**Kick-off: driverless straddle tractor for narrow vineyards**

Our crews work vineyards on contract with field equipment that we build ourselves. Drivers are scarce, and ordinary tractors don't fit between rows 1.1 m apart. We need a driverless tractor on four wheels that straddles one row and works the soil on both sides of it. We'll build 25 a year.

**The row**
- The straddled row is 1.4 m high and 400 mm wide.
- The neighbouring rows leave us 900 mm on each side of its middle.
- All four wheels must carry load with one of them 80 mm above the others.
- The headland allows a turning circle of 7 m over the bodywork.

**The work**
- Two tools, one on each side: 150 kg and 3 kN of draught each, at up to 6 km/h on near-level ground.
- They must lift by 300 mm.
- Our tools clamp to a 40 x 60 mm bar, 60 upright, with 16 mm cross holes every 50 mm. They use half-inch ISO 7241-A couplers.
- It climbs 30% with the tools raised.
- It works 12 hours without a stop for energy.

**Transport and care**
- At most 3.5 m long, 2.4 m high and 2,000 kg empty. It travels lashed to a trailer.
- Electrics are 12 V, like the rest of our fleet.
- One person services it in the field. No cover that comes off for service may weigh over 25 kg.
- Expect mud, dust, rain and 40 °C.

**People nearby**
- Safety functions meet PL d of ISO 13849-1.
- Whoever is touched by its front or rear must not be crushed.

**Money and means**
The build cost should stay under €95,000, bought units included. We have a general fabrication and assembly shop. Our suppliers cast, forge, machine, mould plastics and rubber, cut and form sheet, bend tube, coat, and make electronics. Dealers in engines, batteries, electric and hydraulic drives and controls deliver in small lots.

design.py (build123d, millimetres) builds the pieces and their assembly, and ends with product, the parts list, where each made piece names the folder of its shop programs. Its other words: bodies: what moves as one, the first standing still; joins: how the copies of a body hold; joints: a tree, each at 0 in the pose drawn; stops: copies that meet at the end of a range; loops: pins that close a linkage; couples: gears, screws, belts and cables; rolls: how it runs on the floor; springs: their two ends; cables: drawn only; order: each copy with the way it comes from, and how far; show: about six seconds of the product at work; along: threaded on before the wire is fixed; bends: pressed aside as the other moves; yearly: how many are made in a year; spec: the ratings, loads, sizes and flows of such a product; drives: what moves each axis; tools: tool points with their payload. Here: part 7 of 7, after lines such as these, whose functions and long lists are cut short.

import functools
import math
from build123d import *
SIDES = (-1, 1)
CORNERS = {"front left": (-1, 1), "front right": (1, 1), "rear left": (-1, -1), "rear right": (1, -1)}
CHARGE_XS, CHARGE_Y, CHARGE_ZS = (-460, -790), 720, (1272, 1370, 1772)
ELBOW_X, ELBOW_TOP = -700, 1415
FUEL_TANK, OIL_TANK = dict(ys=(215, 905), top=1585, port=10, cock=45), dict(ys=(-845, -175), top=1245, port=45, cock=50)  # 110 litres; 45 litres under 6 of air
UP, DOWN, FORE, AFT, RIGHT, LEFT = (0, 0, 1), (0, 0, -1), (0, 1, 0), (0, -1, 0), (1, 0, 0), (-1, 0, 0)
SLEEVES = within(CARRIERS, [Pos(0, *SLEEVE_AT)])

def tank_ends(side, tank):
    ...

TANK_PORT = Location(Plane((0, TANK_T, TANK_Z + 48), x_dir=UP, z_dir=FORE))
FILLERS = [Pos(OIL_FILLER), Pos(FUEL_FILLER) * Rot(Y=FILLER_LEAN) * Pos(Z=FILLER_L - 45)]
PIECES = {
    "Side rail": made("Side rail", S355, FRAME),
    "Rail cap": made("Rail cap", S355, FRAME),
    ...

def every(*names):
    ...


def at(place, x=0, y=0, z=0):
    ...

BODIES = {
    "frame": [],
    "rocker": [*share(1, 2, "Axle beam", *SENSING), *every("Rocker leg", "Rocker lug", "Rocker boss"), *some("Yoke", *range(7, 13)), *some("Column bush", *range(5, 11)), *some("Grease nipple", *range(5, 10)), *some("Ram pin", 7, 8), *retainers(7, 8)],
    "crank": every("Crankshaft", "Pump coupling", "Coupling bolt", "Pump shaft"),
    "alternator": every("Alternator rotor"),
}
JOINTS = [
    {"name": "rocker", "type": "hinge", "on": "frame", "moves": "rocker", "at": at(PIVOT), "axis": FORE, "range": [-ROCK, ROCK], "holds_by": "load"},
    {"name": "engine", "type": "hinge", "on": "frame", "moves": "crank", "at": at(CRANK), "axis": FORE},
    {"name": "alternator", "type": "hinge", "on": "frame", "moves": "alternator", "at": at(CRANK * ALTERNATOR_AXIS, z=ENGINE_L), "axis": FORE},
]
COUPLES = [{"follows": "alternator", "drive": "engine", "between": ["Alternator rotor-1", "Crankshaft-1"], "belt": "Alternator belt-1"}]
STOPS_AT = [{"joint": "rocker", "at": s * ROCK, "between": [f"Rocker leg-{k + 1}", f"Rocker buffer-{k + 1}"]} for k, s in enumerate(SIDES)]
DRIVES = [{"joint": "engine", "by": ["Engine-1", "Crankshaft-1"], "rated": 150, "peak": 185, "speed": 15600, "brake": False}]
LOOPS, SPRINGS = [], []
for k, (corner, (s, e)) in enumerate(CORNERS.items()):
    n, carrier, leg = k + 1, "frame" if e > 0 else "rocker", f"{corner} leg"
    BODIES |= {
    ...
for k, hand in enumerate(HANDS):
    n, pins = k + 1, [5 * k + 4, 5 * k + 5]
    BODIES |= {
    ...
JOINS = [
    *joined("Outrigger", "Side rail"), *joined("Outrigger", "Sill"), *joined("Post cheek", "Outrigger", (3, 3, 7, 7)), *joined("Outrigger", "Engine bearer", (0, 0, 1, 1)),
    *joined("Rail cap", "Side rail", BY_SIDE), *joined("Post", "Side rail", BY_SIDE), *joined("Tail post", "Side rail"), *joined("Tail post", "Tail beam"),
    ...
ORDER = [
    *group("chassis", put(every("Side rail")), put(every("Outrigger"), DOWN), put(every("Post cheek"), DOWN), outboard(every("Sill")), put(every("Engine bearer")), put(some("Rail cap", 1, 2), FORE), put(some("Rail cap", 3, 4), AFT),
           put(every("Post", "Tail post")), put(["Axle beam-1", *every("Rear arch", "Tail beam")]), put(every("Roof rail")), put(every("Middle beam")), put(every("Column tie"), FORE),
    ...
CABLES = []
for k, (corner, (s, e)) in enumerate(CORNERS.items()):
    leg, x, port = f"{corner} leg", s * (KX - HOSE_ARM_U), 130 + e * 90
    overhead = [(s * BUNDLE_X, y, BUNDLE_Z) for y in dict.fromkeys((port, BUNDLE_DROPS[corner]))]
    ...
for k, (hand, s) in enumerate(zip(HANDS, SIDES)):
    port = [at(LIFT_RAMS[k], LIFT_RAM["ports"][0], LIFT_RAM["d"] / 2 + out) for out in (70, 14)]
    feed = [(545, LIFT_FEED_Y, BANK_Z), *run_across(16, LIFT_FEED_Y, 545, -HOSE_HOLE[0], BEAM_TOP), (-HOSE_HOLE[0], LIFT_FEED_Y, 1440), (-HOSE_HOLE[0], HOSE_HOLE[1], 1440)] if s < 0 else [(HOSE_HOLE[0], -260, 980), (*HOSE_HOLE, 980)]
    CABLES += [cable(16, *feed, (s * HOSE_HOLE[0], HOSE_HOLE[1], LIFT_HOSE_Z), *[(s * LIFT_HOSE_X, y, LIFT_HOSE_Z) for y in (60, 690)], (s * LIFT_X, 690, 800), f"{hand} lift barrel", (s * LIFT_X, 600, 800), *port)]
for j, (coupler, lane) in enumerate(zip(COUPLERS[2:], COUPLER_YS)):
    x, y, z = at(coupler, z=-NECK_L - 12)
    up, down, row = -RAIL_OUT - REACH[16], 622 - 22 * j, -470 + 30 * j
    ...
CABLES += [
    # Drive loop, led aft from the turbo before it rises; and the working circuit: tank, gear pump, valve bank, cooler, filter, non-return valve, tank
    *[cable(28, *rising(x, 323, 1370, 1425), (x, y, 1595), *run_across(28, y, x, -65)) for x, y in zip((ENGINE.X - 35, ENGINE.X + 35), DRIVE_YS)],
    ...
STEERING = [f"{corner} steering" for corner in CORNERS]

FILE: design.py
product = {
    "name": "Autonomous straddle vineyard tractor",
    "yearly": 25,
    "pieces": PIECES,
    "bodies": BODIES,
    "joins": JOINS,
    "joints": JOINTS,
    "stops": STOPS_AT,
    "bends": list(map(list, zip(every("Rocker buffer"), every("Rocker leg")))),
    "loops": LOOPS,
    "couples": COUPLES,
    "springs": SPRINGS,
    "drives": DRIVES,
    "tools": [{"on": f"Tool bar-{k + 1}", "at": at(sleeve_at, y=-200), "payload_kg": 150} for k, sleeve_at in enumerate(SLEEVES)],
    "rolls": {"along": FORE, "wheels": [[f"{corner} wheel", f"Tyre-{k + 1}"] for k, corner in enumerate(CORNERS)]},
    "cables": CABLES,
    "order": ORDER,
    "show": [
        {"move": {"left lift": 62, "right lift": 62, "engine": 720}, "seconds": 1.2},
        {"move": {"roll": 900, "engine": 2160}, "seconds": 1.8, "steady": True},
        {"move": {"left lift": 0, "right lift": 0, "engine": 2880}, "seconds": 1},
        {"move": dict(zip(STEERING, (36, 22, -36, -22))), "seconds": 1},
        {"move": dict.fromkeys(STEERING, -25), "seconds": 1},
        {"move": dict.fromkeys(STEERING, 0), "seconds": 0.8},
    ],
    "spec": {
        "size": [1585, 3180, 2180], "grams": 1800000, "volts": 12,
        "loads": [{"on": bar, "newtons": 3000, "way": AFT, "at": at(sleeve_at, y=-200)} for bar, sleeve_at in zip(every("Tool bar"), SLEEVES)],  # draught of a tool in the soil
        "flows": [
            *[{"of": fluid, "bar": 0, "in": at(filler, z=20), "out": at(tank_ends(s, tank)[1] * TANK_PORT, z=20), "bore": tank["port"] - 5} for fluid, s, tank, filler in zip(("oil", "diesel"), SIDES, (OIL_TANK, FUEL_TANK), FILLERS)],
            {"of": "air", "bar": 1.2, "in": [ELBOW_X - 40, CHARGE_Y, CHARGE_ZS[0]], "out": [CHARGE_XS[0] - 10, CHARGE_Y, CHARGE_ZS[2]], "bore": 44},
        ],
    },
}
